To: Design team
Subject: Kick-off, folding camera quadcopter

Our survey and inspection crews need a battery-powered quadcopter that travels in the van, flies a steady camera and lifts a small sensor. They run and repair their aircraft themselves, often far from a workshop. Plan for 200 aircraft a year.

What it has to do:
- Measure 850 mm between diagonally opposite rotor axes.
- Fold by hand, without tools, to fit a case 500 mm each way inside, with camera and propellers fitted.
- Weigh no more than 8.5 kg ready to fly, without the sensor.
- Carry a 1.5 kg sensor underneath, on our standard plate: four M3 screws on a 60 mm square.
- Hover for 33 minutes without the sensor. Our chargers serve 44.4 V packs, and our field charging plan assumes 760 W in hover.
- Give at least twice its loaded weight in thrust, for gusts.
- Stand 106 N of lift at each rotor without damage.
- Keep the camera level when the aircraft banks 40 degrees, and let it look from 25 degrees above the horizon to straight down.
- Keep the camera at least 100 mm off the ground when parked, clear of stubble.
- Stand unaided on a 15 degree slope.
- Fly again after a level landing at 3 g with the sensor on board.
- Work in dust and light rain.

A crew must be able to swap a damaged arm, with everything on it, in 30 minutes in the van, using hand tools and no soldering.

Processes and suppliers are open. I want to see the load cases, the folded size and the flight time worked out first, and a plain list of whatever still needs a test.

The designer's answer:

**What the loads come to**

I budget 7.1 kg ready to fly, so 8.6 kg with the sensor. Three cases size the structure.
- Lift of 106 N at a rotor 425 mm from the centre.
- A 3 g landing at the 9.0 kg as drawn: 9.0 × 9.81 × 3 = 265 N, or 66 N at each of four feet.
- Blade pull at full speed, which loads only the propeller.

**Propellers as large as the spacing allows**

An 850 mm diagonal puts neighbouring rotors 601 mm apart. A 559 mm propeller leaves 42 mm between discs; a 610 mm one would overlap. Ideal hover power is 17.4 N × 5.4 m/s = 94 W a rotor, 375 W in all. With 65 % rotor and 82 % drive efficiency, plus 30 W for electronics, that is about 735 W on the mass budget, or 795 W at the 7.5 kg that the pieces as drawn add up to. A 457 mm propeller would need about 890 W and miss the target.

Full thrust is estimated at 54 N a rotor at 5,700 rpm. The ideal power is 512 W; at 70 % rotor efficiency that takes 1.2 N m. The direct-drive motor gives 0.7 N m continuously and 1.4 N m at its peak, so full thrust is for gusts only. At 160 rpm/V it then draws about 20 A. No gearbox is needed.

**Arms that fold down**

Rigid arms would make the frame about 670 mm wide over the pods, too big for the case. Folding them sideways fails too. The hinge pins on one flank are 250 mm apart and each rotor sits 248.5 mm from its pin, so each pod would land on its neighbour's hinge.

So the arms fold 90 degrees downward, about a pin 9.5 mm below the arm's axis. Lift then presses the upper faces of the joint together. With an upward fold, lift would open the joint and the lock would carry it all.

At 106 N the moment about the pin is 106 × 0.2485 = 26 N m. Over the 24 mm from the pin to the top of the face, that is 1.1 kN, and 44 MPa in the 4 mm pin in double shear. Bending governs the pin: 550 N on a 5.1 mm lever makes about 450 MPa, against some 1,300 MPa at yield for hardened 420 steel.

**A lock without rattle**

A plain sliding sleeve needs clearance: 0.1 mm over 30 mm lets the rotor move 0.8 mm. I use a union nut instead. It rides on the arm, screws onto an M32 × 1.5 thread on the fixed half and clamps the faces. About 3 N m by hand gives roughly 600 N at a friction of 0.15. After six turns it slides clear. An O-ring resists unwinding.

A painted line on each collar meets the mark on top of its canopy socket when the nut is tight. It is painted with the arm in place, because 0.05 mm on the thread or shoulder shifts the tight position by 12 degrees. A whole turn loose, the line would meet the mark again, but the gap to the socket is then 2.5 mm instead of 1 mm.

**A centre of two plates**

One 2 mm plate, 46 mm wide at the arm, would see 34 N m on 31 mm³, over 1,000 MPa. Two plates 37 mm apart, with two clamps per arm between them, work as a deep section. The clamps stand 34 mm apart and take up to 1.1 kN each.

Plates, panels and tubes are carbon-fibre phenolic laminate. The arm tube is 26 mm outside and 23 mm inside, and sees 25 N m on 669 mm³, 37 MPa. Its clocking holes lie at the side, where vertical bending is least. Clamps, hinges and pods are 7075-T6 aluminium, anodised to part them from the carbon.

**Battery below, electronics above**

The 2.8 kg pack is too deep to share the 60 mm canopy with the electronics. It slides on rails into a box under the lower plate, from the rear. The camera hangs under the box's front end and the sensor behind it.

**Legs that miss the folded arms**

Folded pods hang along the diagonals, down to 77 mm above the ground. Legs at the corners would be in their way, so two splayed legs stand at the sides, each on a fore-and-aft skid. The skids are 400 mm apart, with feet 370 mm apart. In the 3 g landing the 18 mm leg tube sees 14 N m at its socket, 46 MPa, and the skid 61 MPa.

**Camera on three direct motors**

Yaw, roll and pitch each have a hollow-shaft motor of 0.03 N m, 0.06 N m peak. The ball weighs about 0.2 kg. An 81 g brass weight opposite the pitch motor balances it about the roll axis, so the motors mainly work against friction and leads. Lugs stop roll at 48 degrees each way, and pitch at 48 up and 93 down. Turned toward the low side of a 40 degree bank, the camera must pitch up 40 degrees to stay level, and a stop at 33 would leave it 7 short. At 48 the lens still clears the yaw motor's cap by about 14 mm. Four rubber balls isolate the gimbal, with catch pins through two of them.

**Propellers that fold and come off whole**

Each blade turns on a post between a hub plate and a strap, so the post is held at both ends. A 29 g blade with its centre 114 mm out pulls 0.029 × 0.114 × 597² = 1.2 kN. The twisted blades are injection-moulded in PA6-GF30, one mould for each hand.

**How the pieces are made**

At 200 aircraft a year I avoid tooling where stock will do. Laminate sheet is routed, so inner corners are rounded or relieved. Tubes are sawn and drilled. Hinge parts are turned, then milled; pods and clamps are milled. Canopy, antenna and gimbal shells are sintered PA12, which allows hollow arms and sockets without a mould; each has an opening for the powder. The skid caps are moulded rubber.

**Wires through the fold**

Two power leads and a signal pair run inside each arm, clamped in the root. One loose turn on either side of the fold gives them slack. Each arm plugs into the power board with an XT60, and its signal pair into the flight controller. Four motors at their rated 25 A make 100 A, behind a 125 A fuse and a 150 A plug. That fuse alone would let a fault draw over 100 A through one arm's 14 AWG leads, so each arm also has a 30 A blade fuse, plugged into the power board. It carries the 20 A of a gust and the motor's rated 25 A, and its 80 V rating covers the 50.4 V of a full pack.

**Building and mending it**

Posts, clamps, leg sockets and power board go on the lower plate, then the upper plate, canopy and box. Each arm is built and run on the bench, then pushed in plug first. A key screw and two pinch screws hold it from below. The avionics tray, antenna, gimbal, legs and propellers follow.

To swap an arm, the crew takes out the battery, lifts the magnetic hatch, undoes eight tray screws, unplugs the arm's power and signal leads, takes out its key screw and loosens its two pinch screws. For a rear arm the sensor comes off too, as it can cover the hole for the hex key. A hole in the box floor reaches each inner pinch screw. With the tray out, the arm's fuse can be renewed by hand. The new arm's collar gets its line from a paint pen in the crew's kit.

**Check against the brief**

- Rotor diagonal: met, 850 mm.
- Folded size: met, about 430 × 400 × 453 mm in a 500 mm case, blades laid along the arms. No tools are used.
- Mass: met against 8.5 kg, but over my 7.1 kg budget. The pieces as drawn add up to about 7.5 kg by rough densities; to be weighed.
- Sensor: met, 1.5 kg on four M3 nuts at 60 mm.
- Hover: 33 minutes to be tested; 760 W likely missed. At 44.4 V and 12 Ah, 33 minutes at 760 W uses 418 of 533 Wh. At 7.5 kg hover takes about 795 W, and 33 minutes use 437 Wh. About 0.25 kg must come off to get back to 760 W, first from the aluminium pods and hinges; failing that, the buyer must say whether the charging plan can take 795 W. With the sensor I expect about 25 minutes.
- Thrust: to be tested; 216 N against 88 N, at 7.5 kg and the sensor, is 2.4 times.
- 106 N a rotor: the hinge pin, at about 450 of some 1,300 MPa, has the highest stress worked out; to be proved by a pull test.
- Camera angles: met, at 48 degrees of roll, 48 up and 93 down against 40, 25 and 90. In a 40 degree bank that leaves 8 degrees to spare, whichever way the camera is turned. Turned toward the low side, it looks through a rotor's disc, with the box's edge 18 degrees above the middle of the picture. How far the blades spoil that view is to be tested in flight.
- Camera height: met, 134 mm looking down and 115 mm at full roll, against 100 mm.
- Slope: met, about 25 degrees against 15, even with the centre of mass 350 mm up and 20 mm off centre.
- 3 g landing: to be tested by a drop. The pin hole in each skid's underside, where bending peaks, can nearly triple the 61 MPa there; it must move to the side first.
- Dust and rain: to be tested. A gutter under the hatch, a tray over the power board and potting round the speed controllers are there to keep water off the electronics, but the motors are open for cooling; their order must call for sealed bearings and coated windings.
- Arm swap: no soldering; the 30 minutes are to be timed.

Weak spots, all still open:
- Mass growth costs endurance: 0.4 kg over the budget adds about 60 W and takes hover past 760 W, and the pieces as drawn are already there.
- No sensor reports a loose collar, so the pre-flight check must include twisting each one tight by hand. The check also includes a look at each painted line and at the gap beside it. A catch against turning isn't in the model yet and must be added.
- Losing one rotor, or blowing one arm's fuse, brings the aircraft down, so the manual forbids anyone to be beneath it in flight. The buyer must be asked whether that is enough; if not, it needs a parachute or more rotors. Whether the arm fuse breaks a dead short from a full pack is to be tested on the bench.
- A landing on one skid doubles the leg and skid stresses, which must be compared with the laminate's strength before release.
- The blade eye sees about 16 MPa on average and near three times that at its bore, so the blades need a spin test after soaking up moisture. Before that, the peak must be set against the moist nylon's fatigue strength, and the eye thickened if it falls short.

design.py (build123d, millimetres) builds the pieces and their assembly, and ends with product, the parts list, where each made piece names the folder of its shop programs. Its other words: bodies: what moves as one, the first standing still; joins: how the copies of a body hold; joints: a tree, each at 0 in the pose drawn; stops: copies that meet at the end of a range; couples: gears, screws, belts and cables; cables: drawn only; order: each copy with the way it comes from, and how far; show: about six seconds of the product at work; yearly: how many are made in a year; spec: the ratings, loads, sizes and flows of such a product; drives: what moves each axis; tools: tool points with their payload; balances: it walks, flies, swims or balances. Part 1 of 3:

FILE: design.py
"""Folding quadcopter. The nose points to -y and the aircraft's left to +x."""
import math

from build123d import *


# Airframe
WHEELBASE = 850
ROTOR_R = WHEELBASE / 2
ARM_Z = 370
ARM_ANGLES = (-45, 45, 135, 225)  # front left, rear left, rear right, front right
HANDS = (1, -1, 1, -1)  # neighbouring corners are mirror images
SPIN = (1, -1, 1, -1)  # 1 turns anticlockwise seen from above; two propellers are mirrored, so that the torques cancel
PROP_ANGLES = (91.5, 91, 85, 90)
BASE_Z = 347  # underside of the lower plate and rim of the canopy
PLATE = 2
M2_CLEAR, M25_CLEAR, M3_CLEAR, M4_CLEAR = 2.3, 2.8, 3.2, 4.3
PILOT_22, PILOT_29 = 1.7, 2.3  # for 2.2 and 2.9 mm thread-forming screws
BROACH_HOLE, BROACH_KNURL = 4.2, 4.28  # an M3 broaching nut's hole, and its shank over the knurl as fitted
DOWEL_D, DOWEL_L, DOWEL_HOLE, KEY_L, KEY_HOLE = 2, 4, 2.05, 4, 3.1  # the pins and M3 set screws that clock the tubes
WAVE_T, WAVE_GAP = 0.5, 0.7  # a wave washer's strip, and the gap that it is pressed into
EDGE = 0.3  # lead-in chamfers

# Canopy and hatch: the left half of each plan, from nose to tail
CANOPY_PLAN = [(33, -118), (60, -134), (110, -54), (93, -31), (93, 31), (110, 54), (62, 130)]
CROWN_PLAN = [(26, -95.5), (48, -97), (82, -44), (80.5, -26), (80.5, 26), (82, 44), (48, 98)]
HATCH_PLAN = [(46.5, -94), (79, -43), (79, 43), (46.5, 95.5)]
CANOPY_WALL, CANOPY_CORNER = 2, 15
CROWN_H, CROWN_CORNER = 60.5, 8
SHOULDER = [(41, 0), (44.5, 0.03), (47.5, 0.1), (49.8, 0.215), (52, 0.38), (54.7, 0.58), (57.6, 0.79), (CROWN_H, 1)]  # height, share of the way from plan to crown
HATCH_SEAT, HATCH_CORNER = 59, 6
HATCH_LEDGE, GUTTER, GUTTER_WALL = 8, (2.5, 2), 1.5  # the gutter under the hatch's seam: width and depth
DRAIN_AT, DRAIN_D, SPOUT_D, SPOUT_L = (77.8, 37), 2.4, 5, 10  # its spouts drip through the vents
SOCKET_D, SOCKET_END, SOCKET_PLAY, FLARE_WALL = 36, 164.5, 0.8, 2.5
SOCKET_FLARE = [(123.4, 13, 33, 22.6), (126, 13, 26.5, 21.6), (129.5, 12, 22.2, 20.1), (135, 7, 19.3, 18.8), (143, 0, 18.2, 18.2)]  # radius, skew, half width, half height
SOCKET_MARK = (155, 8, 3.5, 0.5)  # radius, length, width, depth
STANDOFF_R, STANDOFF_L, LUG_D, LUG_SINK = 85, 14, 12, 2
MAGNET_D, MAGNET_H, MAGNET_AT = 8, 2, [(40, -86), (70, 15)]  # far from the compass, with north up on the left and down on the right
GUSSET_SPAN, GUSSET_T = 48, 1.6  # beside the antenna's boss
AERIAL_SIZE, AERIAL_X, AERIAL_Z = (9, 0.3, 35), 30, 4  # inside the nose and the tail, clear of the carbon

# Centre frame
PLATE_GAP = 0.3
CLAMP_R = (70, 104)
CLAMP_T, CLAMP_W, CLAMP_TOP, CLAMP_SCREW = 10, 42, 16, 17
CLAMP_FOOT = ARM_Z - BASE_Z - PLATE
CLAMP_TAP, SLIT = 8, 1
DECK_Z = ARM_Z + CLAMP_TOP
DECK_ARM, TRAY_ARM, DECK_ARM_W, DECK_CORNER = (72, 110), (62, 76), 46, 6  # from and to along each arm
DECK_EAR, DECK_OPENING = (89, 12), 88
PDB_SIZE, PDB_CORNER, PDB_T, PDB_HOLES, PDB_LIFT = 84, 6, 2, 72, 5
PDB_Z = BASE_Z + PLATE + PDB_LIFT
PDB_BATTERY_PADS, PDB_BATTERY_HOLE = (7.5, 34), 5.6
PDB_AVIONICS_PLUG, PDB_GIMBAL_PLUG = (-9, -37), (9, -37)
XT_R, XT_SIZE, XT_PITCH, XT_HOLE, XT_PLUG_H = 32, (8.2, 15.6, 8), 7.2, 4.5, 16  # an XT60 for each arm
FUSE_AT, FUSE_HOLDER, FUSE_SIZE, FUSE_BLADE, FUSE_PITCH, FUSE_HOLE = (24, 6), (22, 8, 10), (19, 5, 11), (5, 0.8, 7), 10, 2  # a blade fuse for each arm
PLUG_Y, PLUG_SIZE, PLUG_SCREWS, PLUG_PITCH = 110, (30, 14), 19.5, 12
LEAD_HOLE_AT, LEAD_HOLE_D, LEAD_BORE, LEAD_FLANGE = (34, -97), 16, 12, (20, 1)  # the gimbal's plugs pass through this grommet
FC_SIZE, FC_PAD, FC_PORT, FC_PORT_Z, FC_PORT_PITCH, FC_SIDE_PORT = (44, 85, 12.5), 2, (11, 4.5), 7, 13, 33
RADIO_SIZE, RADIO_X, RADIO_PORT, RADIO_COAX = (28, 52, 13), 42, (6, 6), (-8, 11)  # its sockets: x and z
BUTTON_AT, BUTTON_D, BUTTON_PITCH, BUTTON_L = (-81, 39), 12, 0.75, 16  # its three mirror images are vents

# Arm and its fold, measured from the joint face
TUBE_D, TUBE_BORE = 26, 23
SPLIT_R = 182.5
FIT, GLUE_GAP = 0.04, 0.1
ROOT_L, ROOT_BORE, ROOT_BORE_END, WIRE_BORE = 118.5, 21, -19, 11
LOCK_D, LOCK_PITCH, HEAD_L, NOSE_L = 32, 1.5, 17.5, 8.5  # the root's head: a thread, and a plain nose in front of it
LOCK_ALLOWANCE = 0.1  # the collar's thread is cut so much over size, for its hard coat and for play
FACE_D, FLANGE_L = 30, 7  # the faces that the collar clamps, and the knuckle's flange
PIN_D, PIN_L, PIN_X, PIN_Z, PIN_FIT, PIN_PLAY = 4, 18, -6, -9.5, 0.03, 0.1
FORK_W, FORK_DEPTH, FORK_RELIEF, PIN_SPOT = WIRE_BORE, 11, 6, 6
TONGUE_R, WASHER_D, WASHER_T = 4.4, 9, 0.5
TONGUE_W = FORK_W - 2 * (WASHER_T + WAVE_GAP)
LINER_BORE = 20  # the liner keeps the pod's clamp from crushing the tube
SPIGOT_L, SPIGOT_BORE, KNUCKLE_FLOOR, SPIGOT_DOWEL = 30, 18, 5, 25
COLLAR_D, COLLAR_FROM, COLLAR_TO, COLLAR_BORE = 37, -17, 13, TUBE_D + 0.4
FLUTES, FLUTE_D, FLUTE_DEPTH, FLUTE_END = 12, 10, 0.7, -11  # a grip for the hand
COLLAR_LINE_T = 0.1  # paint
COLLAR_RELIEF, ORING_GROOVE = (-7, -4, LOCK_D + 0.4), (9, 11, 28.4)  # from, to, diameter
RING_LEAD_L, RING_LEAD_ANGLE, RING_LEAD_R = 1.5, 20, 2  # the O-ring's lead-in at each end of the tube, to ISO 3601-2, and its blend
ARM_LEADS = [(2, -1, 3.5), (-2, -1, 3.5), (0, 2.8, 2)]  # plus, minus and signal: y, z, diameter
GLAND_L, GLAND_SINK, SLACK_R, SLACK_L = 8, 6, 7.2, 82
SLEEVE_BORE, SLEEVE_FLANGE, POD_SLEEVE_L, FOLD_SLEEVE_L, RUBBER_FIT = 9.4, 13, 26, 4, 0.5
COLLAR_TRAVEL = 1 - COLLAR_FROM
UNLOCK = COLLAR_TRAVEL / LOCK_PITCH * 360
FOLD = 90

# Motor pod, measured from the rotor axis at the height of the arm
POD_D, POD_TOP, POD_BOTTOM, POD_DECK, POD_POCKET = 70, 6, -13, 3, 64
POD_END, POD_SEAT, POD_CLAMP_D = -84, -58, 31
POD_BEVEL, POD_BEVEL_ARC, POD_RIM_BEVEL = 2, 296, 0.8
POD_KEY = -71
NECK_W, NECK_BOTTOM, NECK_FROM, NECK_TO, NECK_R = 22, -10.5, -55, -42, 5.5
LUG_W, LUG_Z, LUG_END, LUG_SCREWS, LUG_SCREW_Z = 14, -21, -63, (-79, -69), -16.5
SAW_D, POD_SAW = 40, (-76, -28)  # slitting saw, and where its centre stops
PASSAGE_Z = -3
COVER_D, COVER_T, COVER_SCREW_R, COVER_BOSS_R, COVER_TAP, POCKET_R = 66, 1.5, 28.5, 4, 6, 3.5
PHASE_SLOT = (23, 16, 6)  # x, length, width
LAMP_W, LAMP_H = 10, 11
ESC_D, ESC_T, ESC_STAGE, ESC_CAPACITOR, ESC_PAD = 60, 3.5, (22, 32, 10), (10, 20), (44, 0.5)
TUBE_L = ROTOR_R + POD_SEAT - SPLIT_R - FLANGE_L

# Motor and propeller
MOTOR_D, MOTOR_H, MOTOR_BOLTS, MOTOR_PILOT, SHAFT_D = 64, 26, 30, 20, 8
BEARING_D, BEARING_W, BEARING_Z = 16, 5, (-1, 14.5)
SLOTS, POLES = 24, 28
HUB_L, HUB_W, HUB_T, HUB_SCREWS, HUB_SINK, HUB_SPIGOT = 70, 18, 4, 9.5, 6.8, 4
PIVOT_R, PIVOT_D, SHIM_T, SHIM_D, STRAP_T, STRAP_SEAT = 26, 8, 0.5, 16, 3, 1
STRAP_RELIEF = 8.4  # the middle post's seat is wide, so that the two pivots alone locate the strap
EYE_D, EYE_T, BOSS_D, BOSS_T = 22, 4.4, 14, 6.5  # a blade's eye, and the boss round its bore
BLADE_SPRING_D, BLADE_SPRING_T, BLADE_SPRING_FREE = 17, 0.4, 1.2  # a curved washer that stays elastic when pressed flat
STACK = WAVE_GAP + BOSS_T + 2 * SHIM_T  # the strap is screwed hard onto the posts, and a spring washer sets each blade's friction
BLADE_Z = HUB_T + STACK - SHIM_T - BOSS_T / 2
BLADE_FOLD = (-125, 140.5)  # backward and forward, until the blade meets the hub
BLADE_ROWS = [  # radius, leading edge, trailing edge, pitch angle, thickness, thickness at the edges
    (26, 9, 9, 0, 4.1, 3.7), (37, 9.6, 10, 0.2, 4.1, 3.6), (47, 12.5, 16, 5, 4.4, 2.8), (58, 17, 26, 10, 4.4, 1.2),
    (70, 17, 35, 11, 4.2, 0.8), (84, 16, 37, 11.5, 4, 0.8), (104, 15, 32, 11.5, 3.8, 0.8), (132, 14, 25, 11, 3.4, 0.8),
    (168, 12.5, 18.5, 9.7, 2.9, 0.8), (206, 11, 13.5, 8.2, 2.4, 0.8), (243, 9.5, 10.5, 7, 2, 0.8), (279.4, 8, 8, 6.1, 1.6, 0.8)]
AEROFOIL = [(0.08, 0.6), (0.3, 1), (0.65, 0.68)]  # share of the chord, share of the crown

# Battery box
BOX_X, BOX_FRONT, BOX_REAR, BOX_Z, BOX_LIP = 67.5, -110, 120, 267, 2
BOX_H = BASE_Z - BOX_Z
POST = 8
POST_AT = [(s * (BOX_X - PLATE - POST / 2), y) for y in (BOX_FRONT + PLATE + POST / 2, 0, BOX_REAR - PLATE - POST / 2) for s in (1, -1)]
POST_TAP = 10
TAB_L, TAB_SLOT, TAB_RELIEF = 14, (15.5, 2.2), 2.5
SIDE_TABS, FRONT_TABS = (-60, 60), (-36, 36)
DOOR_GAP, DOOR_H = 0.5, 78
BATTERY_SIZE, BATTERY_PLAY = (106, 186, 68), 0.5
HANDLE_W, HANDLE_BAR, HANDLE_GAP, HANDLE_Z = 90, (4, 12), 17.5, 11  # on the pack's rear face
RAIL_L, RAIL_Y, RAIL_IN, RAIL_H, RAIL_WALL, RAIL_LEAD = 210, 12.5, 45, 13, 1.6, (12, 2)
RAIL_T = (BOX_H - BATTERY_SIZE[2]) / 2 - BATTERY_PLAY
RAIL_SCREWS, RAIL_LUG = 85, (7, 10)
STOP_X, STOP_SIZE, STOP_WALL = 18, (20, -BOX_FRONT - PLATE - BATTERY_SIZE[1] / 2, 50), 1.6
BATTERY_PAD = (80, 16, 5)  # foam on the door, squeezed 30 % by the pack's handle
ACCESS_D = 7  # lets a hex key through the floor to each inner pinch screw
PAYLOAD_Y, PAYLOAD_PITCH = 45, 60  # four M3 nuts in the floor

# Landing gear
SKID_X, SKID_D, SKID_BORE, SKID_L = 200, 14, 10, 384
FOOT_D, FOOT_L, FOOT_NECK, FOOT_NOSE, FOOT_Y = 28, 20, (19, 7), (17, 4), 185
SKID_Z = FOOT_D / 2
LEG_D, LEG_BORE, LEG_SPLAY = 18, 15, 19.5
LEG_SPAN = (BASE_Z - SKID_Z) / math.cos(math.radians(LEG_SPLAY))
LEG_TOP_X = SKID_X - (BASE_Z - SKID_Z) * math.tan(math.radians(LEG_SPLAY))
TEE_D, TEE_L, TEE_SPIGOT, TEE_BORE = 19, 26, 22, 10
TEE_DOWEL, LEG_KEY = 14, -24
LEG_SOCKET_D, LEG_SOCKET_L, LEG_HEAD, LEG_HEAD_W, LEG_HEAD_R = 23, 42, 13, 40, 3
LEG_FLANGE = (56, 5)  # screwed from below
LEG_LUG, LEG_PINCH, LEG_SAW = (12, 19), (14, -35), (26, -36)
BRACE_X, BRACE_SCREWS = -3, (5, 23.5)  # from the leg's axis, in the plane of the plate
BRACE_L, BRACE_FOOT, BRACE_W, BRACE_H = 20, (54, 5), 8, CLAMP_FOOT + CLAMP_TOP
LEG_L = LEG_SPAN - TEE_L - LEG_HEAD

# Antenna, measured from the centre of its head
ANTENNA_AT = (0, 132, 443)
ANTENNA_D, ANTENNA_H, ANTENNA_WALL = 80, 10, 1.6
STEM_LEAN, STEM_TOP, STEM_L, STEM_D, STEM_FOOT = 19, (0, -1, -6), 39, 18, 12.5
STEM_SPIGOT, STEM_GRIP, STEM_BOSS, STEM_BORE, STEM_BORE_X, STEM_SCREW_X, STEM_SCREW_Z = 10, 18, 14, 4, -1.7, 2.6, -14
GNSS_D, GNSS_Z, GNSS_T, GNSS_SCREWS = 54, -2.5, 1.2, 22

# Gimbal
YAW_Y, BALL_Y, BALL_Z, BALL_D = -86, -97, 170, 66
MOUNT_SIZE, MOUNT_SCREWS, MOUNT_EAR, DAMPER_AT, DAMPER_H, DAMPER_NECK = 52, (32, 7), 5, 18, 14, 6.5
GIMBAL_PLUG_AT, GIMBAL_PLUG = (48, -101), (14, 7, 10)
MOUNT_Z = BOX_Z - 2 * PLATE
CRADLE_Z = MOUNT_Z - DAMPER_H - PLATE
GM_D, GM_H, GM_BOLTS, GM_BORE, GM_FACE = 25, 13, 8.5, 7, 4
GM_ANGLES = (-90, 30, 150)
ENCODER_RING, ENCODER_RING_OUT = (GM_BORE + 2, 4), 1.5  # the magnet on the end of a motor's shaft: diameter, length, and how far it stands out
ENCODER_CHIP, ENCODER_CHIP_R, ENCODER_BORE, ENCODER_NOTCH = (3, 3, 0.9), 6.5, 10, 6  # the angle chip beside it, and their room in the motor's seat
YAW_CUP, CUP_D, CUP_WALL, CUP_LIP, CUP_FLOOR, CUP_BACK, CAP_T = 39, 32, 2, 12, 2, 10.5, 2
YAW_Z = CRADLE_Z - GM_H
ROLL_BACK, PITCH_SIDE = 58, 47  # the motors' seats, from the centre of the ball
ARM_LEVEL, ARM_THICK, YAW_ARM_W, ROLL_ARM_W, YAW_BEND, ROLL_BEND = 5.3, 9.4, 17, 19, 38, 28
ROLL_HUB, CHANNEL = 10, (6, 5)
ROLL_RANGE, PITCH_RANGE = (-48, 48), (-48, 93)
STOP_LUG, STOP_NOTCH = 24, 2.5  # a lug of so many degrees runs in a notch of the cup's lip
BUSH_L = 5
PHASE_HOLE_R, PHASE_HOLE_D = 13.2, 2.2
DISC_T, GM_GRIP = 1, 5  # round boards; what the motor screws pass through
BALL_WALL, BALL_SPLIT, BALL_FLAT, LENS_D, LENS_OUT, WINDOW_D, WINDOW_T = 1.8, 18, 31, 34, 35.5, 26, 1.5
BALL_SCREW_R, BALL_SCREW_ANGLES, BALL_GRIP = 24.5, (0, 125, 235), 1.5
CAMERA_W, CAMERA_EARS = 24, [(6, 16), (6, -16)]
WEIGHT_D, WEIGHT_L, WEIGHT_FACE, WEIGHT_CONE = 38, 10.5, 20, 5.2  # balances the pitch motor about the roll axis
KEEPER_D, KEEPER_HEAD, KEEPER_GRIP, KEEPER_L = 2.4, 7.5, 22.5, 25

UP = (Align.CENTER, Align.CENTER, Align.MIN)
DOWN = (Align.CENTER, Align.CENTER, Align.MAX)
FLIP, ALONG_X, TO_Y = Rot(0, 180, 0), Rot(0, 90, 0), Rot(-90, 0, 0)


def polar(radius, angle):
    return radius * math.cos(math.radians(angle)), radius * math.sin(math.radians(angle))


def turned(point, angle):
    c, s = polar(1, angle)
    return point[0] * c - point[1] * s, point[0] * s + point[1] * c


def both_sides(half):
    return [*half, *[(-x, y) for x, y in reversed(half)]]


def four_ways(x, y):
    return [(x, y), (-x, y), (-x, -y), (x, -y)]


def inset(corners, by):
    """The corners of an anticlockwise polygon whose sides have moved inward."""
    moved = []
    for a, b, c in zip([corners[-1], *corners], corners, [*corners[1:], corners[0]]):
        u, v = (Vector(b) - Vector(a)).normalized(), (Vector(c) - Vector(b)).normalized()
        shift = Vector(-u.Y - v.Y, u.X + v.X) * (by / (1 + u.dot(v)))
        moved.append((b[0] + shift.X, b[1] + shift.Y))
    return moved


def rounded(corners, radius, plane=Plane.XY):
    with BuildSketch(plane) as plan:
        Polygon(*corners, align=None)
        fillet(plan.vertices(), radius)
    return plan.sketch


def half_section(points, plane=Plane.XY):
    with BuildSketch(plane) as section:
        Polygon(*points, align=None)
    return section.sketch


def keyhole(diameter, lug_width, lug_reach, blend, plane):
    """A round clamp with a lug toward -y of the plane."""
    with BuildSketch(plane) as outline:
        Circle(diameter / 2)
        Rectangle(lug_width, lug_reach, align=(Align.CENTER, Align.MAX))
        fillet(outline.vertices().group_by(Axis.Y)[1], blend)
        fillet(outline.vertices().group_by(Axis.Y)[0], 1)
    return outline.sketch


def saw_cut(start, stop, plane):
    """What the slitting saw sweeps, in the slit's middle plane."""
    way = Vector(stop) - Vector(start)
    with BuildPart() as cut:
        with BuildSketch(plane):
            with Locations(Vector(start) + way / 2):
                SlotCenterToCenter(way.length, SAW_D, rotation=math.degrees(math.atan2(way.Y, way.X)))
        extrude(amount=SLIT / 2, both=True)
    return cut.part


def sector(inner, outer, start, end, low, high):
    with BuildPart() as piece:
        revolve(half_section([(inner, low), (outer, low), (outer, high), (inner, high)], Plane.XZ.rotated((0, 0, start))), Axis.Z, end - start)
    return piece.part


# A clamp's slit lies where its pinch screw can be reached from below: beside the box, or over a hole in its floor
SLITS = [(a, r, side * hand) for a, hand in zip(ARM_ANGLES, HANDS) for r, side in zip(CLAMP_R, (-1, 1))]
PINCH_HOLES, FOOT_HOLES = ([turned((r, s * side * CLAMP_SCREW), a) for a, r, side in SLITS] for s in (1, -1))
CLAMP_HOLES = PINCH_HOLES + FOOT_HOLES
KEY_HOLES = [polar(CLAMP_R[1], a) for a in ARM_ANGLES]
STANDOFF_AT = [polar(STANDOFF_R, a) for a in ARM_ANGLES]
MAGNETS = both_sides(MAGNET_AT)
VENTS = four_ways(*BUTTON_AT)[1:]
DRAINS = [(math.copysign(DRAIN_AT[0], x), math.copysign(DRAIN_AT[1], y)) for x, y in VENTS]
TRAY_HOLES, DECK_HOLES = ([turned((r, side * CLAMP_SCREW), a) for a in ARM_ANGLES for side in (-1, 1)] for r in CLAMP_R)
LEG_SCREWS = [(BRACE_X + x, y) for x, y in four_ways(*BRACE_SCREWS)]
LEG_HOLES = [(s * (LEG_TOP_X + x), y) for s in (1, -1) for x, y in LEG_SCREWS]
BRACES = [(s * (LEG_TOP_X + BRACE_X), 0) for s in (1, -1)]
BRACE_HOLES = [(x + s * BRACE_SCREWS[0], y) for x, y in BRACES for s in (1, -1)]
PDB_AT = four_ways(PDB_HOLES / 2, PDB_HOLES / 2)
MOTOR_LEADS = [[turned((XT_R, s * XT_PITCH / 2), a) for s in (1, -1)] for a in ARM_ANGLES]  # plus and minus
FUSES = [(math.copysign(FUSE_AT[0], x), math.copysign(FUSE_AT[1], y)) for x, y in KEY_HOLES]
FUSE_PINS = [(x + s * FUSE_PITCH / 2, y) for x, y in FUSES for s in (1, -1)]
BATTERY_LEADS = [(s * PDB_BATTERY_PADS[0], PDB_BATTERY_PADS[1]) for s in (1, -1)]
PLUG_HOLES = [(s * PLUG_SCREWS, PLUG_Y) for s in (1, -1)]
SIDE_SLOTS = [(s * (BOX_X - PLATE / 2), y) for s in (1, -1) for y in SIDE_TABS]
FRONT_SLOTS = [(x, BOX_FRONT + PLATE / 2) for x in FRONT_TABS]
DAMPERS = four_ways(DAMPER_AT, DAMPER_AT)
MOUNT_HOLES = [(x, YAW_Y + y) for x, y in four_ways(*MOUNT_SCREWS)]
PAYLOAD_HOLES = [(x, PAYLOAD_Y + y) for x, y in four_ways(PAYLOAD_PITCH / 2, PAYLOAD_PITCH / 2)]
RAIL_HOLES = [(x, RAIL_Y + y) for x, y in four_ways(POST_AT[0][0], RAIL_SCREWS)]
GM_HOLES = [polar(GM_BOLTS, a) for a in GM_ANGLES]
MOTOR_HOLES = [polar(MOTOR_BOLTS / 2, a) for a in ARM_ANGLES]
COVER_HOLES = [polar(COVER_SCREW_R, a) for a in ARM_ANGLES]
GNSS_HOLES = [polar(GNSS_SCREWS, a) for a in (90, 210, 330)]
STEM = Pos(STEM_TOP) * Rot(-STEM_LEAN, 0, 0) * Pos(0, 0, -STEM_L)  # the stem's foot, z along the stem
STEM_SCREW = STEM * Pos(STEM_SCREW_X, -STEM_BOSS / 2, STEM_SCREW_Z) * Rot(90, 0, 0)  # its head looks up through the hatch
MAST = Pos(0, 0, -BASE_Z) * Pos(ANTENNA_AT)  # the antenna in the canopy
SOCKETS = [Pos(0, 0, ARM_Z - BASE_Z) * Rot(0, 0, a) for a in ARM_ANGLES]


# Canopy and hatch

def canopy_body(wall):
    """The outer skin, or with a wall the room inside it: upright flanks, and a shoulder that rolls over into the crown."""
    plan, crown = inset(both_sides(CANOPY_PLAN), wall), inset(both_sides(CROWN_PLAN), 0.3 * wall)
    sections = []
    for height, share in SHOULDER:
        corners = [(x + share * (u - x), y + share * (v - y)) for (x, y), (u, v) in zip(plan, crown)]
        sections.append(rounded(corners, (CANOPY_CORNER - wall) * (1 - share) + CROWN_CORNER * share, Plane.XY.offset(height - wall * share ** 0.25)))
    with BuildPart() as body:
        loft(sections)
        extrude(sections[0], SHOULDER[0][0], dir=(0, 0, -1))
    return body.part


def flare(skew, wall):
    """The blend from a socket along x into the canopy's slanted corner, or with a wall the room inside it."""
    with BuildPart() as blend:
        for radius, angle, across, high in SOCKET_FLARE:
            with BuildSketch(Plane((radius - wall, 0, 0), x_dir=(*polar(1, 90 + skew * angle), 0), z_dir=(*polar(1, skew * angle), 0))):
                Ellipse(across - wall, high - wall)
        loft()
    return blend.part


def arm_socket(skew):
    with BuildPart() as socket:
        add(flare(skew, 0))
        start, _, root, _ = SOCKET_FLARE[-1]
        with Locations(Plane.YZ.offset(start)):
            Cone(root, SOCKET_D / 2, SOCKET_END - start, align=UP)
        with Locations((SOCKET_MARK[0], 0, SOCKET_D / 2 - SOCKET_MARK[3])):
            Box(SOCKET_MARK[1], SOCKET_MARK[2], 2, align=UP, mode=Mode.SUBTRACT)
    return socket.part


def socket_bore(skew):
    """Hollow, with a lip round the hinge root's stub."""
    with BuildPart() as bore:
        add(flare(skew, FLARE_WALL))
        with Locations(Plane.YZ.offset(CLAMP_R[1])):
            Cylinder(SOCKET_D / 2 - CANOPY_WALL, SOCKET_END - CANOPY_WALL - CLAMP_R[1], align=UP)
            Cylinder((TUBE_D + SOCKET_PLAY) / 2, SOCKET_END, align=UP)
    return bore.part


def stem_boss():
    """A square boss along the antenna's stem, with a gusset to each side."""
    depth = STEM_GRIP + CANOPY_WALL
    with BuildPart() as boss:
        with BuildSketch():
            RectangleRounded(STEM_BOSS, STEM_BOSS, 2)
        extrude(amount=-STEM_GRIP)
        extrude(half_section(both_sides([(STEM_BOSS / 3, -STEM_GRIP), (GUSSET_SPAN / 2, depth - STEM_GRIP)]), Plane.XZ), GUSSET_T / 2, both=True)
    return boss.part


def hatch_outline(inside, height):
    return rounded(inset(both_sides(HATCH_PLAN), inside), HATCH_CORNER, Plane.XY.offset(height))


def gutter(wall):
    """The channel under the hatch's seam, or with a wall the rib that holds it."""
    width, depth = GUTTER
    with BuildPart() as ring:
        extrude(hatch_outline(-PLATE_GAP - wall, HATCH_SEAT), -depth - wall)
        extrude(hatch_outline(width - PLATE_GAP + wall, HATCH_SEAT), -depth - wall, mode=Mode.SUBTRACT)
    return ring.part


def canopy_room():
    """All that lies under the shell, up to the hatch's seat."""
    with BuildPart() as room:
        add(canopy_body(CANOPY_WALL))
        split(bisect_by=Plane.XY.offset(HATCH_SEAT - CANOPY_WALL), keep=Keep.BOTTOM)
        extrude(hatch_outline(HATCH_LEDGE, HATCH_SEAT), -2 * CANOPY_WALL)
        add(gutter(GUTTER_WALL), mode=Mode.SUBTRACT)
        for places, across, depth in ((MAGNETS, LUG_D, 2 * MAGNET_H + CANOPY_WALL), (STANDOFF_AT, LUG_D, LUG_SINK + CANOPY_WALL), (DRAINS, SPOUT_D, SPOUT_L)):
            with Locations(*[(x, y, HATCH_SEAT) for x, y in places]):
                Cylinder(across / 2, depth, align=DOWN, mode=Mode.SUBTRACT)
        add(MAST * STEM * stem_boss(), mode=Mode.SUBTRACT)
    return room.part


def make_canopy():
    with BuildPart() as canopy:
        add(canopy_body(0))
        with Locations(MAST * STEM):
            Cylinder(STEM_BOSS / 2 - 0.2, STEM_BOSS, align=DOWN)
        add([place * arm_socket(skew) for place, skew in zip(SOCKETS, HANDS)])
        add(canopy_room(), mode=Mode.SUBTRACT)
        add([place * socket_bore(skew) for place, skew in zip(SOCKETS, HANDS)], mode=Mode.SUBTRACT)
        extrude(hatch_outline(-PLATE_GAP, HATCH_SEAT), 5, mode=Mode.SUBTRACT)
        add(gutter(0), mode=Mode.SUBTRACT)
        with Locations((0, HATCH_PLAN[-1][1], HATCH_SEAT - 0.8)):
            Box(14, 3.6, 5, align=UP, mode=Mode.SUBTRACT)  # nail notch
        with Locations(*[(x, y, HATCH_SEAT - GUTTER[1]) for x, y in DRAINS]):
            Cylinder(DRAIN_D / 2, SPOUT_L, align=DOWN, mode=Mode.SUBTRACT)
        with Locations(*[(x, y, HATCH_SEAT) for x, y in MAGNETS]):
            Hole(MAGNET_D / 2 + 0.2, 2 * MAGNET_H)
        with Locations(*[(x, y, HATCH_SEAT) for x, y in STANDOFF_AT]):
            CounterBoreHole(M3_CLEAR / 2 + 0.1, 3.2, LUG_SINK, LUG_SINK + CANOPY_WALL)
        with Locations(MAST * STEM):
            Hole(STEM_SPIGOT / 2 + 0.2, STEM_GRIP + 1)
        with Locations(MAST * STEM_SCREW):
            Hole(1.2, STEM_BOSS / 2)
    return canopy.part


def make_hatch():
    with BuildPart() as hatch:
        extrude(rounded(both_sides(HATCH_PLAN), HATCH_CORNER), PLATE)
    return hatch.part


# Centre frame

def make_lower_plate():
    with BuildPart() as plate:
        with BuildSketch():
            add(rounded(inset(both_sides(CANOPY_PLAN), CANOPY_WALL + PLATE_GAP), CANOPY_CORNER - CANOPY_WALL))
            with Locations(*CLAMP_HOLES, *KEY_HOLES, *LEG_HOLES, *POST_AT, *RAIL_HOLES, *PDB_AT, *PLUG_HOLES):
                Circle(M3_CLEAR / 2, mode=Mode.SUBTRACT)
            with Locations(*SIDE_SLOTS):
                SlotOverall(*TAB_SLOT, rotation=90, mode=Mode.SUBTRACT)
            with Locations(*FRONT_SLOTS):
                SlotOverall(*TAB_SLOT, mode=Mode.SUBTRACT)
            with Locations((0, PLUG_Y)):
                RectangleRounded(PLUG_SIZE[0] + 0.4, PLUG_SIZE[1] + 0.4, 3.2, mode=Mode.SUBTRACT)
            with Locations(LEAD_HOLE_AT):
                Circle(LEAD_HOLE_D / 2, mode=Mode.SUBTRACT)
            with Locations(BUTTON_AT, *VENTS):
                Circle(BUTTON_D / 2 + 0.1, mode=Mode.SUBTRACT)
        extrude(amount=PLATE)
    return plate.part


def star(start, end):
    """The corners of a plate with a tongue over each arm."""
    half = DECK_ARM_W / 2
    return [turned(p, a) for a in ARM_ANGLES for p in ((start, -half), (end, -half), (end, half), (start, half))]


def make_upper_plate():
    """A ring over the clamps and leg braces; the power board passes through it."""
    with BuildPart() as plate:
        with BuildSketch() as outline:
            Polygon(*star(*DECK_ARM), align=None)
            Rectangle(2 * DECK_EAR[0], 2 * DECK_EAR[1])
            fillet(outline.vertices(), DECK_CORNER)
            RectangleRounded(DECK_OPENING, DECK_OPENING, DECK_CORNER - 1, mode=Mode.SUBTRACT)
            with Locations(*CLAMP_HOLES, *STANDOFF_AT, *BRACE_HOLES):
                Circle(M3_CLEAR / 2, mode=Mode.SUBTRACT)
        extrude(amount=PLATE)
    return plate.part


def make_avionics_tray():
    """Roofs the power board, and lifts out through the hatch with the flight controller and the radio."""
    with BuildPart() as tray:
        with BuildSketch():
            add(rounded(star(*TRAY_ARM), DECK_CORNER))
            with Locations(*TRAY_HOLES):
                Circle(M3_CLEAR / 2, mode=Mode.SUBTRACT)
        extrude(amount=PLATE)
    return tray.part


def make_root_clamp():
    """Grips a hinge root between the plates. The bore lies along x, and the slit on the +y side."""
    with BuildPart() as clamp:
        with BuildSketch(Plane.YZ) as outline:
            with Locations((0, (CLAMP_TOP - CLAMP_FOOT) / 2)):
                RectangleRounded(CLAMP_W, CLAMP_TOP + CLAMP_FOOT, 1)
            Circle(TUBE_D / 2, mode=Mode.SUBTRACT)
        extrude(amount=CLAMP_T / 2, both=True)
        chamfer(clamp.edges().filter_by(GeomType.CIRCLE).group_by(SortBy.RADIUS)[-1], EDGE)
        Box(CLAMP_T, CLAMP_W, SLIT, align=(Align.CENTER, Align.MIN, Align.CENTER), mode=Mode.SUBTRACT)
        with Locations((0, CLAMP_SCREW, 0)):
            Cylinder(1.5, CLAMP_TOP, align=UP, mode=Mode.SUBTRACT)
            Cylinder(M3_CLEAR / 2, CLAMP_FOOT, align=DOWN, mode=Mode.SUBTRACT)
        with Locations((0, -CLAMP_SCREW, CLAMP_TOP - CLAMP_TAP), (0, -CLAMP_SCREW, -CLAMP_FOOT)):
            Cylinder(1.5, CLAMP_TAP, align=UP, mode=Mode.SUBTRACT)
        with Locations((0, -CLAMP_SCREW, 0)):
            Cylinder(1.25, 2 * CLAMP_FOOT, mode=Mode.SUBTRACT)
        Cylinder(1.5, CLAMP_FOOT, align=DOWN, mode=Mode.SUBTRACT)
    return clamp.part


def make_power_board():
    with BuildPart() as board:
        with BuildSketch():
            RectangleRounded(PDB_SIZE, PDB_SIZE, PDB_CORNER)
            with Locations(*PDB_AT):
                Circle(M3_CLEAR / 2, mode=Mode.SUBTRACT)
            with Locations(*[lead for pair in MOTOR_LEADS for lead in pair]):
                Circle(XT_HOLE / 2, mode=Mode.SUBTRACT)
            with Locations(*BATTERY_LEADS):
                Circle(PDB_BATTERY_HOLE / 2, mode=Mode.SUBTRACT)
            with Locations(*FUSE_PINS):
                Circle(FUSE_HOLE / 2, mode=Mode.SUBTRACT)
        extrude(amount=PDB_T)
    return board.part


def make_controller_pad():
    with BuildPart() as pad:
        with BuildSketch():
            RectangleRounded(FC_SIZE[0] - 4, FC_SIZE[1] - 9, 4)
        extrude(amount=FC_PAD)
    return pad.part


# Arm

def drill_point(diameter, angle=140):
    return diameter / 2 / math.tan(math.radians(angle / 2))


STUB_R, SPIGOT_R = (TUBE_D - FIT) / 2, (TUBE_BORE - GLUE_GAP) / 2
LOCK_CORE = LOCK_D - 1.083 * LOCK_PITCH
ROOT_OUTSIDE = [(-ROOT_L, STUB_R - 0.5), (-ROOT_L + 0.5, STUB_R), (-HEAD_L, STUB_R), (-HEAD_L, FACE_D / 2), (-HEAD_L + 1, LOCK_D / 2),
                (-NOSE_L - 1, LOCK_D / 2), (-NOSE_L, FACE_D / 2), (-EDGE, FACE_D / 2), (0, FACE_D / 2 - EDGE)]
KNUCKLE_OUTSIDE = [(0, FACE_D / 2), (FLANGE_L - EDGE, FACE_D / 2), (FLANGE_L, FACE_D / 2 - EDGE), (FLANGE_L, SPIGOT_R),
                   (FLANGE_L + SPIGOT_L - 0.5, SPIGOT_R), (FLANGE_L + SPIGOT_L, SPIGOT_R - 0.5)]
COLLAR_OUTSIDE = [(COLLAR_FROM, COLLAR_D / 2 - 0.5), (COLLAR_FROM + 0.5, COLLAR_D / 2), (COLLAR_TO - 1.5, COLLAR_D / 2), (COLLAR_TO, COLLAR_D / 2 - 1.5)]
FLUTE_AT = [polar((COLLAR_D + FLUTE_D) / 2 - FLUTE_DEPTH, 360 * k / FLUTES) for k in range(FLUTES)]
ROOT_FLAT = PIN_Z + PIN_X + 0.2  # clears the folded knuckle
TONGUE_Z = PIN_Z + TONGUE_R - FORK_DEPTH - PIN_X  # so low that the tongue's underside lands on the fork's floor at the end of the fold


def make_hinge_root():
    """The fixed half of the fold: a hollow stub with the collar's thread, and a fork below the axis."""
    with BuildPart() as root:
        bore = [(0, WIRE_BORE / 2), (ROOT_BORE_END + drill_point(ROOT_BORE - WIRE_BORE), WIRE_BORE / 2),
                (ROOT_BORE_END, ROOT_BORE / 2), (-ROOT_L, ROOT_BORE / 2)]
        revolve(half_section(ROOT_OUTSIDE + bore), Axis.X)
        Box(FORK_DEPTH, FORK_W, LOCK_D, align=(Align.MAX, Align.CENTER, Align.MAX), mode=Mode.SUBTRACT)
        with BuildSketch(Plane.XZ):
            Rectangle(2 * HEAD_L + 2, LOCK_D, align=(Align.CENTER, Align.MAX))
            with Locations((0, ROOT_FLAT)):
                RectangleRounded(2 * LOCK_D, LOCK_D, FORK_RELIEF, align=(Align.MAX, Align.MIN), mode=Mode.SUBTRACT)
        extrude(amount=LOCK_D, both=True, mode=Mode.SUBTRACT)
        with Locations(Pos(PIN_X, 0, PIN_Z) * Rot(-90, 0, 0)):
            Cylinder((PIN_D + PIN_FIT) / 2, LOCK_D, mode=Mode.SUBTRACT)
            with Locations((0, 0, PIN_L / 2)):
                Cylinder(PIN_SPOT / 2, LOCK_D, align=UP, mode=Mode.SUBTRACT)
        with Locations((CLAMP_R[1] - SPLIT_R, 0, 0)):
            Cylinder(M3_CLEAR / 2, TUBE_D, align=DOWN, mode=Mode.SUBTRACT)
    return root.part


def make_hinge_knuckle():
    """The folding half: a spigot for the tube, a flange for the collar and a tongue for the pin."""
    with BuildPart() as knuckle:
        bore = [(FLANGE_L + SPIGOT_L, SPIGOT_BORE / 2), (KNUCKLE_FLOOR, SPIGOT_BORE / 2),
                (KNUCKLE_FLOOR - drill_point(SPIGOT_BORE - WIRE_BORE), WIRE_BORE / 2), (0, WIRE_BORE / 2)]
        revolve(half_section(KNUCKLE_OUTSIDE + bore), Axis.X)
        with BuildSketch(Plane.XZ):
            with Locations((PIN_X, TONGUE_Z)):
                Circle(TONGUE_R)
                Rectangle(1 - PIN_X, 2 * TONGUE_R, align=(Align.MIN, Align.CENTER))
            with Locations((PIN_X, PIN_Z)):
                Circle((PIN_D + PIN_PLAY) / 2, mode=Mode.SUBTRACT)
        extrude(amount=TONGUE_W / 2, both=True)
        with BuildSketch(Plane.YZ):
            Circle(LOCK_D / 2)
            Circle(FACE_D / 2, mode=Mode.SUBTRACT)
        extrude(amount=2 * PIN_X, mode=Mode.SUBTRACT)
        with Locations(Pos(FLANGE_L + SPIGOT_DOWEL, 0, 0) * TO_Y):
            Cylinder(DOWEL_HOLE / 2, TUBE_D, align=UP, mode=Mode.SUBTRACT)
    return knuckle.part


def make_lock_collar():
    """A union nut: it screws onto the root, and its shoulder clamps the knuckle against it. An O-ring on the tube keeps it from unwinding."""
    (start, end, relief), (near, far, groove), lip = COLLAR_RELIEF, ORING_GROOVE, COLLAR_BORE / 2
    with BuildPart() as collar:
        revolve(half_section([
            *COLLAR_OUTSIDE, (COLLAR_TO, lip), (far, lip), (far, groove / 2), (near, groove / 2), (near, lip), (FLANGE_L, lip), (FLANGE_L, LOCK_CORE / 2),
            (end, LOCK_CORE / 2), (end, relief / 2), (start, relief / 2), (start, LOCK_D / 2), (COLLAR_FROM, LOCK_D / 2)]), Axis.X)
        with BuildSketch(Plane.YZ.offset(FLUTE_END)):
            with Locations(*FLUTE_AT):
                Circle(FLUTE_D / 2)
        extrude(amount=COLLAR_TO - FLUTE_END, mode=Mode.SUBTRACT)
    return collar.part


def make_collar_line():
    """Painted on the tight collar, in line with the mark on the canopy's socket. z runs along the arm."""
    half = math.degrees(SOCKET_MARK[2] / COLLAR_D)
    return sector(COLLAR_D / 2, COLLAR_D / 2 + COLLAR_LINE_T, 180 - half, 180 + half, COLLAR_FROM + 1, FLUTE_END - 1)


def tube(outside, inside, length):
    with BuildPart() as piece:
        with BuildSketch():
            Circle(outside / 2)
            Circle(inside / 2, mode=Mode.SUBTRACT)
        extrude(amount=length)
    return piece.part


def drilled_tube(outside, inside, length, holes, side):
    """A tube with a line of holes, each a place along it and a diameter, in one wall."""
    with BuildPart() as piece:
        add(tube(outside, inside, length))
        for place, diameter in holes:
            with Locations(Pos(0, 0, place) * side):
                Cylinder(diameter / 2, outside, align=UP, mode=Mode.SUBTRACT)
    return piece.part


ARM_TUBE_HOLES = [(SPIGOT_DOWEL, DOWEL_HOLE), (TUBE_L + POD_KEY - POD_SEAT, KEY_HOLE)]


def make_arm_tube():
    """Each end has a lead-in for the collar's O-ring, which goes on with silicone grease; the collar covers one, the pod's clamp the other."""
    outer, inner, drop = TUBE_D / 2, TUBE_BORE / 2, RING_LEAD_L * math.tan(math.radians(RING_LEAD_ANGLE))
    with BuildPart() as piece:
        with BuildSketch(Plane.XZ) as wall:
            Polygon((inner, 0), (outer - drop, 0), (outer, RING_LEAD_L), (outer, TUBE_L - RING_LEAD_L), (outer - drop, TUBE_L), (inner, TUBE_L), align=None)
            fillet(wall.vertices().group_by(Axis.X)[-1], RING_LEAD_R)
        revolve(axis=Axis.Z)
        for place, diameter in ARM_TUBE_HOLES:
            with Locations(Pos(0, 0, place) * TO_Y):
                Cylinder(diameter / 2, TUBE_D, align=UP, mode=Mode.SUBTRACT)
    return piece.part


LINER_L = POD_SEAT - POD_END


def make_tube_liner():
    with BuildPart() as liner:
        add(tube(2 * SPIGOT_R, LINER_BORE, LINER_L))
        chamfer(liner.edges().group_by(Axis.Z)[0].sort_by(SortBy.RADIUS)[-1], 0.5)
    return liner.part


def pod_plan():
    with BuildSketch() as plan:
        Circle(POD_D / 2)
        side = [(POD_END, POD_CLAMP_D / 2 + 0.5), (NECK_FROM - 2, POD_CLAMP_D / 2 + 0.5), (NECK_TO, NECK_W / 2), (0, NECK_W / 2)]
        Polygon(*[(x, -y) for x, y in side], *reversed(side), align=None)
        fillet(plan.vertices().filter_by_position(Axis.X, NECK_TO - 1, -POD_D / 4), NECK_R)
    return plan.sketch


def pod_side():
    with BuildSketch(Plane.XZ) as side:
        Polygon((POD_END, LUG_Z), (LUG_END, LUG_Z), (NECK_TO - 2, NECK_BOTTOM), (POD_D, NECK_BOTTOM), (POD_D, POD_TOP),
                (NECK_TO, POD_TOP), (NECK_FROM, POD_CLAMP_D / 2 + 0.5), (POD_END, POD_CLAMP_D / 2 + 0.5), align=None)
        fillet(side.vertices().filter_by_position(Axis.X, NECK_TO - 3, NECK_TO + 1), NECK_R)
    return side.sketch


def pod_pocket():
    with BuildSketch() as pocket:
        Circle(POD_POCKET / 2)
        with Locations(*COVER_HOLES):
            Circle(COVER_BOSS_R, mode=Mode.SUBTRACT)
        fillet([v for v in pocket.vertices() if abs(v.Y) > 1 and abs(v.X) > 1], POCKET_R)
    return pocket.sketch


def pod_bevel():
    """What the chamfer mill takes off the cup's upper edge; it stops short of the neck."""
    tip, depth = POD_D / 2 + 1, POD_BEVEL + 1
    with BuildPart() as bevel:
        section = half_section([(tip - depth, POD_TOP), (tip, POD_TOP - depth), (tip, POD_TOP)], Plane.XZ.rotated((0, 0, -POD_BEVEL_ARC / 2)))
        revolve(section, Axis.Z, POD_BEVEL_ARC)
        with Locations(*[(*polar(tip, s * POD_BEVEL_ARC / 2), POD_TOP) for s in (1, -1)]):
            Cone(0, depth - 0.01, depth - 0.01, align=DOWN)
    return bevel.part


def pod_cup():
    with BuildPart() as cup:
        Cylinder(POD_D / 2, POD_TOP - POD_BOTTOM, align=UP, rotation=(0, 0, 180))
        chamfer(cup.edges().sort_by(Axis.Z)[0], POD_RIM_BEVEL)
    return cup.part


def make_motor_pod():
    """A cup for the speed controller under the motor's seat, with a neck and a slit clamp for the arm tube."""
    end = Plane.YZ.offset(POD_END)
    with BuildPart() as pod:
        extrude(pod_plan(), -2 * LUG_Z, both=True)
        extrude(pod_side(), POD_D, both=True, mode=Mode.INTERSECT)
        with BuildSketch(end):
            Rectangle(POD_D, POD_D)
            add(keyhole(POD_CLAMP_D, LUG_W, -LUG_Z, NECK_R, Plane.XY), mode=Mode.SUBTRACT)
        extrude(amount=NECK_TO - POD_END, mode=Mode.SUBTRACT)
        with Locations((0, 0, POD_BOTTOM)):
            add(pod_cup())
            Cylinder(COVER_D / 2, COVER_T, align=UP, mode=Mode.SUBTRACT)
        add(pod_bevel(), mode=Mode.SUBTRACT)
        extrude(Pos(0, 0, POD_BOTTOM) * pod_pocket(), POD_TOP - POD_DECK - POD_BOTTOM, mode=Mode.SUBTRACT)
        with Locations(*[(x, y, POD_BOTTOM + COVER_T) for x, y in COVER_HOLES]):
            Cylinder(1.25, COVER_TAP, align=UP, mode=Mode.SUBTRACT)
            Cylinder(1.025, COVER_TAP + 2, align=UP, mode=Mode.SUBTRACT)
        with Locations((POD_D / 2, 0, POD_BOTTOM + LAMP_H)):
            Box(10, LAMP_W, 2 * LAMP_H, align=DOWN, mode=Mode.SUBTRACT)
        with BuildSketch():
            Circle(MOTOR_PILOT / 2 + 0.03)
            with Locations(*MOTOR_HOLES):
                Circle(M4_CLEAR / 2)
            with Locations((PHASE_SLOT[0], 0)):
                SlotOverall(*PHASE_SLOT[1:], rotation=90)
        extrude(amount=POD_TOP, mode=Mode.SUBTRACT)
        with Locations(end):
            Cylinder(TUBE_D / 2 + 0.03, POD_SEAT - POD_END, align=UP, mode=Mode.SUBTRACT)
            Cone(TUBE_D / 2 + 0.53, TUBE_D / 2 - 0.47, 1, align=UP, mode=Mode.SUBTRACT)
            with Locations((0, PASSAGE_Z)):
                Cylinder(WIRE_BORE / 2, -POD_END - POD_D / 3, align=UP, mode=Mode.SUBTRACT)
        add(saw_cut((POD_END - SAW_D, POD_SAW[1]), POD_SAW, Plane.XZ), mode=Mode.SUBTRACT)
        with Locations(*[Pos(x, 0, LUG_SCREW_Z) * Rot(-90, 0, 0) for x in LUG_SCREWS]):
            Cylinder(M3_CLEAR / 2, LUG_W, align=UP, mode=Mode.SUBTRACT)
            Cylinder(1.5, LUG_W, align=DOWN, mode=Mode.SUBTRACT)
            with Locations((0, 0, LUG_W / 2 - 1)):
                Cylinder(3, LUG_W, align=UP, mode=Mode.SUBTRACT)
        with Locations(Pos(POD_KEY, 0, 0) * TO_Y):
            Cylinder(1.5, POD_CLAMP_D, align=UP, mode=Mode.SUBTRACT)
    return pod.part


def make_pod_cover():
    with BuildPart() as cover:
        with BuildSketch():
            Circle(COVER_D / 2 - PLATE_GAP)
            with Locations(*COVER_HOLES):
                Circle(M25_CLEAR / 2, mode=Mode.SUBTRACT)
        extrude(amount=COVER_T)
    return cover.part


# Propeller

HUB_POSTS, POST_D, POST_TOP = [(-PIVOT_R, 0), (0, 0), (PIVOT_R, 0)], PIVOT_D - 0.1, HUB_T + STACK + STRAP_SEAT


def make_prop_hub():
    with BuildPart() as hub:
        with BuildSketch():
            SlotOverall(HUB_L, HUB_W)
        extrude(amount=HUB_T)
        with Locations(*HUB_POSTS):
            Cylinder(POST_D / 2, POST_TOP, align=UP)
        Cylinder(HUB_SPIGOT / 2 + 0.01, POST_TOP, align=UP, mode=Mode.SUBTRACT)
        with Locations(*HUB_POSTS[0::2]):
            Cylinder(2, POST_TOP, align=UP, mode=Mode.SUBTRACT)
        with Locations((HUB_SCREWS, 0, HUB_T), (-HUB_SCREWS, 0, HUB_T)):
            CounterSinkHole(M3_CLEAR / 2, HUB_SINK / 2, HUB_T, 90)
    return hub.part


def strap_blank():
    with BuildPart() as blank:
        with BuildSketch():
            SlotOverall(HUB_L, HUB_W)
            with Locations((PIVOT_R / 2 - 1, 0), (1 - PIVOT_R / 2, 0)):
                SlotOverall(12, 7, mode=Mode.SUBTRACT)
        extrude(amount=STRAP_T)
    return blank.part


def make_hub_strap():
    """Two bored seats take the tops of the pivots, so that it shares the blades' pull with the hub; it only rests on the middle post."""
    with BuildPart() as strap:
        add(strap_blank())
        with Locations(*HUB_POSTS):
            Cylinder(M4_CLEAR / 2, STRAP_T, align=UP, mode=Mode.SUBTRACT)
        with Locations(*HUB_POSTS[0::2]):
            Cylinder(PIVOT_D / 2, STRAP_SEAT, align=UP, mode=Mode.SUBTRACT)
        Cylinder(STRAP_RELIEF / 2, STRAP_SEAT, align=UP, mode=Mode.SUBTRACT)
    return strap.part


def blade_sections(count=30):
    """Sections that crowd toward the root, on curves that pass through the rows without overshooting."""
    rows, sections = BLADE_ROWS, []
    rates = [[(v - u) / (b[0] - a[0]) for u, v in zip(a, b)] for a, b in zip(rows, rows[1:])]
    slopes = [rates[0], *([2 * p * q / (p + q) if p * q > 0 else 0 for p, q in zip(a, b)] for a, b in zip(rates, rates[1:])), rates[-1]]
    for i in range(count):
        share = i / (count - 1)
        radius = rows[0][0] + (rows[-1][0] - rows[0][0]) * share * (0.4 + 0.6 * share)
        k = sum(row[0] < radius for row in rows[1:-1])
        h = rows[k + 1][0] - rows[k][0]
        t = (radius - rows[k][0]) / h
        sections.append([(1 - t) ** 2 * ((1 + 2 * t) * a + t * h * p) + t * t * ((3 - 2 * t) * b + (t - 1) * h * q)
                         for a, b, p, q in zip(rows[k], rows[k + 1], slopes[k], slopes[k + 1])])
    return sections


def blade_chord(row, spin):
    """The middles of the leading and trailing edge in one section."""
    _, lead, trail, angle, thick, land = row
    slope, drop = math.tan(math.radians(angle)), (thick - land) / 2
    return Vector(spin * lead, lead * slope - drop), Vector(-spin * trail, -trail * slope - drop)


def blade(spin):
    """A flat-bottomed aerofoil of 7.4 inch pitch that grows out of a pivot eye; x runs to the tip."""
    with BuildPart() as piece:
        for row in blade_sections():
            nose, tail = blade_chord(row, spin)
            land, crown = Vector(0, row[5] / 2), Vector(0, row[4] - row[5])
            with BuildSketch(Plane.YZ.offset(row[0] - PIVOT_R)):
                with BuildLine():
                    Spline(nose + land, *[nose + (tail - nose) * along + land + crown * high for along, high in AEROFOIL], tail + land)
                    Polyline(tail + land, tail - land, nose - land, nose + land)
                make_face()
        loft()
        Cylinder(EYE_D / 2, EYE_T)
        Cylinder(BOSS_D / 2, BOSS_T)
        Cylinder(PIVOT_D / 2 + 0.05, BOSS_T, mode=Mode.SUBTRACT)
    return piece.part


def make_blade_ccw():
    return blade(1)


def make_blade_cw():
    return blade(-1)


# Battery box

def tabbed_panel(start, end, tabs):
    with BuildPart() as panel:
        with BuildSketch():
            with Locations((start, 0)):
                Rectangle(end - start, BOX_H, align=Align.MIN)
            with Locations(*[(x, BOX_H / 2) for x in tabs]):
                Rectangle(TAB_L, BOX_H + 2 * PLATE - 0.4)
            with Locations(*[(x + s * (TAB_L + TAB_RELIEF) / 2, y) for x in tabs for s in (1, -1) for y in (0, BOX_H)]):
                Circle(TAB_RELIEF / 2, mode=Mode.SUBTRACT)
        extrude(amount=PLATE)
    return panel.part


def make_box_side():
    return tabbed_panel(BOX_FRONT, BOX_REAR, SIDE_TABS)


def make_box_front():
    return tabbed_panel(PLATE + 0.1 - BOX_X, BOX_X - PLATE - 0.1, FRONT_TABS)

def make_box_door():
    with BuildPart() as door:
        with BuildSketch():
            RectangleRounded(2 * (BOX_X - PLATE - DOOR_GAP), DOOR_H, 1.5, align=(Align.CENTER, Align.MIN))
            with Locations(*[(x, BOX_H / 2) for x, _ in POST_AT[-2:]]):
                Circle(M3_CLEAR / 2, mode=Mode.SUBTRACT)
        extrude(amount=PLATE)
    return door.part


def make_box_floor():
    with BuildPart() as floor:
        with BuildSketch():
            with Locations((0, (BOX_FRONT + BOX_REAR - BOX_LIP) / 2)):
                RectangleRounded(2 * (BOX_X + BOX_LIP), BOX_REAR - BOX_FRONT + BOX_LIP, 3)
            with Locations(*POST_AT, *RAIL_HOLES):
                Circle(M3_CLEAR / 2, mode=Mode.SUBTRACT)
            with Locations(*MOUNT_HOLES, *PAYLOAD_HOLES):
                Circle(BROACH_HOLE / 2, mode=Mode.SUBTRACT)
            with Locations(*SIDE_SLOTS):
                SlotOverall(*TAB_SLOT, rotation=90, mode=Mode.SUBTRACT)
            with Locations(*FRONT_SLOTS):
                SlotOverall(*TAB_SLOT, mode=Mode.SUBTRACT)
            with Locations(*PINCH_HOLES[0::2]):
                Circle(ACCESS_D / 2, mode=Mode.SUBTRACT)
            with Locations(*[(x, y + YAW_Y) for x, y in DAMPERS]):
                Circle(DAMPER_NECK / 2 + 1.75, mode=Mode.SUBTRACT)
            with Locations(GIMBAL_PLUG_AT):
                RectangleRounded(*GIMBAL_PLUG[:2], 2.5, mode=Mode.SUBTRACT)
        extrude(amount=PLATE)
    return floor.part


def make_box_post():
    with BuildPart() as post:
        Box(POST, POST, BOX_H, align=UP)
        with Locations(Pos(0, 0, BOX_H), Rot(180, 0, 0)):
            Hole(1.5, POST_TAP)
            Hole(1.25, POST_TAP + 2)
        with Locations((0, 0, BOX_H / 2)):
            Cylinder(1.5, POST, rotation=(90, 0, 0), mode=Mode.SUBTRACT)
    return post.part


def make_battery_rail():
    """Guides one long edge of the pack, with a lead-in on both faces at either end. It is screwed to the plate at z = 0."""
    side, (ramp, lead) = BATTERY_SIZE[0] / 2 + BATTERY_PLAY, RAIL_LEAD
    with BuildPart() as rail:
        for y, back in ((-RAIL_L / 2, lead), (ramp - RAIL_L / 2, 0), (RAIL_L / 2 - ramp, 0), (RAIL_L / 2, lead)):
            fence, ledge, foot = side + back, RAIL_T - back, RAIL_IN + RAIL_WALL
            with BuildSketch(Plane.XZ.offset(y)):
                Polygon((RAIL_IN, 0), (foot, 0), (foot, ledge - RAIL_WALL), (fence, ledge - RAIL_WALL), (fence, 0), (fence + RAIL_WALL, 0),
                        (fence + RAIL_WALL, RAIL_H), (fence, RAIL_H), (fence, ledge), (RAIL_IN, ledge), align=None)
        loft(ruled=True)
        with Locations(*[(POST_AT[0][0], s * RAIL_SCREWS) for s in (1, -1)]):
            Cylinder(RAIL_LUG[0] / 2, RAIL_LUG[1], align=UP)
            Box(POST_AT[0][0] - side - RAIL_WALL, *RAIL_LUG, align=(Align.MAX, Align.CENTER, Align.MIN))
            Cylinder(PILOT_29 / 2, RAIL_LUG[1], align=UP, mode=Mode.SUBTRACT)
    return rail.part


def make_battery_stop():
    """Stands between the pack and the front panel, and keeps the pack off the gimbal's leads."""
    across, deep, high = STOP_SIZE
    with BuildPart() as stop:
        with BuildSketch():
            RectangleRounded(across, deep, STOP_WALL + 1)
            RectangleRounded(across - 2 * STOP_WALL, deep - 2 * STOP_WALL, 1, mode=Mode.SUBTRACT)
        extrude(amount=high / 2, both=True)
    return stop.part


def make_battery_pad():
    with BuildPart() as pad:
        with BuildSketch():
            RectangleRounded(*BATTERY_PAD[:2], 3)
        extrude(amount=BATTERY_PAD[2])
    return pad.part


# Landing gear

LEG_SEAT = Rot(0, LEG_SPLAY, 0)  # the face under the lower plate, seen from the leg's axis


def make_leg_socket():
    """z runs up the leg; the head's top and its flanges are cut at the splay angle."""
    with BuildPart() as socket:
        with BuildSketch(Plane.XY.offset(-LEG_HEAD)):
            RectangleRounded(LEG_SOCKET_D + 1, LEG_FLANGE[0], LEG_HEAD_R)
        extrude(amount=2 * LEG_HEAD)
        split(bisect_by=Plane(LEG_SEAT), keep=Keep.BOTTOM)
        with Locations(*[LEG_SEAT * Pos(0, s * LEG_HEAD_W, -LEG_FLANGE[1]) for s in (1, -1)]):
            Box(LEG_HEAD_W, LEG_HEAD_W, 2 * LEG_HEAD, align=DOWN, mode=Mode.SUBTRACT)
        extrude(keyhole(LEG_SOCKET_D, *LEG_LUG, NECK_R, Plane.XY.offset(-LEG_SOCKET_L).rotated((0, 0, 180))), LEG_SOCKET_L - LEG_HEAD)
        with Locations((0, 0, -LEG_SOCKET_L)):
            Cylinder(LEG_D / 2 + 0.03, LEG_SOCKET_L - LEG_HEAD, align=UP, mode=Mode.SUBTRACT)
            Cone(LEG_D / 2 + 0.53, LEG_D / 2 - 0.47, 1, align=UP, mode=Mode.SUBTRACT)
        Cylinder(LEG_BORE / 2 - 2, 2 * LEG_SOCKET_L, mode=Mode.SUBTRACT)
        add(saw_cut((LEG_SAW[0], -LEG_SOCKET_L - SAW_D), LEG_SAW, Plane.YZ), mode=Mode.SUBTRACT)
        with Locations(Pos(0, *LEG_PINCH) * Rot(0, 90, 0)):
            Cylinder(M3_CLEAR / 2, LEG_SOCKET_D, align=UP, mode=Mode.SUBTRACT)
            Cylinder(1.5, LEG_SOCKET_D, align=DOWN, mode=Mode.SUBTRACT)
            with Locations((0, 0, LEG_LUG[0] / 2 - 0.5)):
                Cylinder(3, LEG_SOCKET_D, align=UP, mode=Mode.SUBTRACT)
        with Locations(Pos(0, 0, LEG_KEY) * ALONG_X):
            Cylinder(1.5, LEG_SOCKET_D, align=UP, mode=Mode.SUBTRACT)
        with Locations(*[LEG_SEAT * Pos(x, y) for x, y in LEG_SCREWS]):
            Hole(M3_CLEAR / 2, LEG_HEAD)
    return socket.part


def brace_outline():
    with BuildSketch(Plane.YZ) as outline:
        Rectangle(*BRACE_FOOT, align=UP[1:])
        Rectangle(BRACE_W, BRACE_H, align=UP[1:])
        fillet(outline.vertices().group_by(Axis.Y)[1].sort_by(Axis.X)[1:3], NECK_R)
    return outline.sketch


def make_leg_brace():
    """Stands over a leg socket, and shares the leg's moment between the two plates."""
    with BuildPart() as brace:
        extrude(brace_outline(), BRACE_L / 2, both=True)
        with Locations(*four_ways(*BRACE_SCREWS)):
            Cylinder(1.5, BRACE_H, align=UP, mode=Mode.SUBTRACT)
        with Locations(*[(s * BRACE_SCREWS[0], 0, BRACE_H) for s in (1, -1)]):
            Hole(1.5, CLAMP_TAP)
            Hole(1.25, CLAMP_TAP + 2)
    return brace.part


LEG_TUBE_HOLES = [(TEE_DOWEL, DOWEL_HOLE), (LEG_L + LEG_HEAD + LEG_KEY, KEY_HOLE)]
SKID_TUBE_HOLES = [(SKID_L / 2, DOWEL_HOLE)]
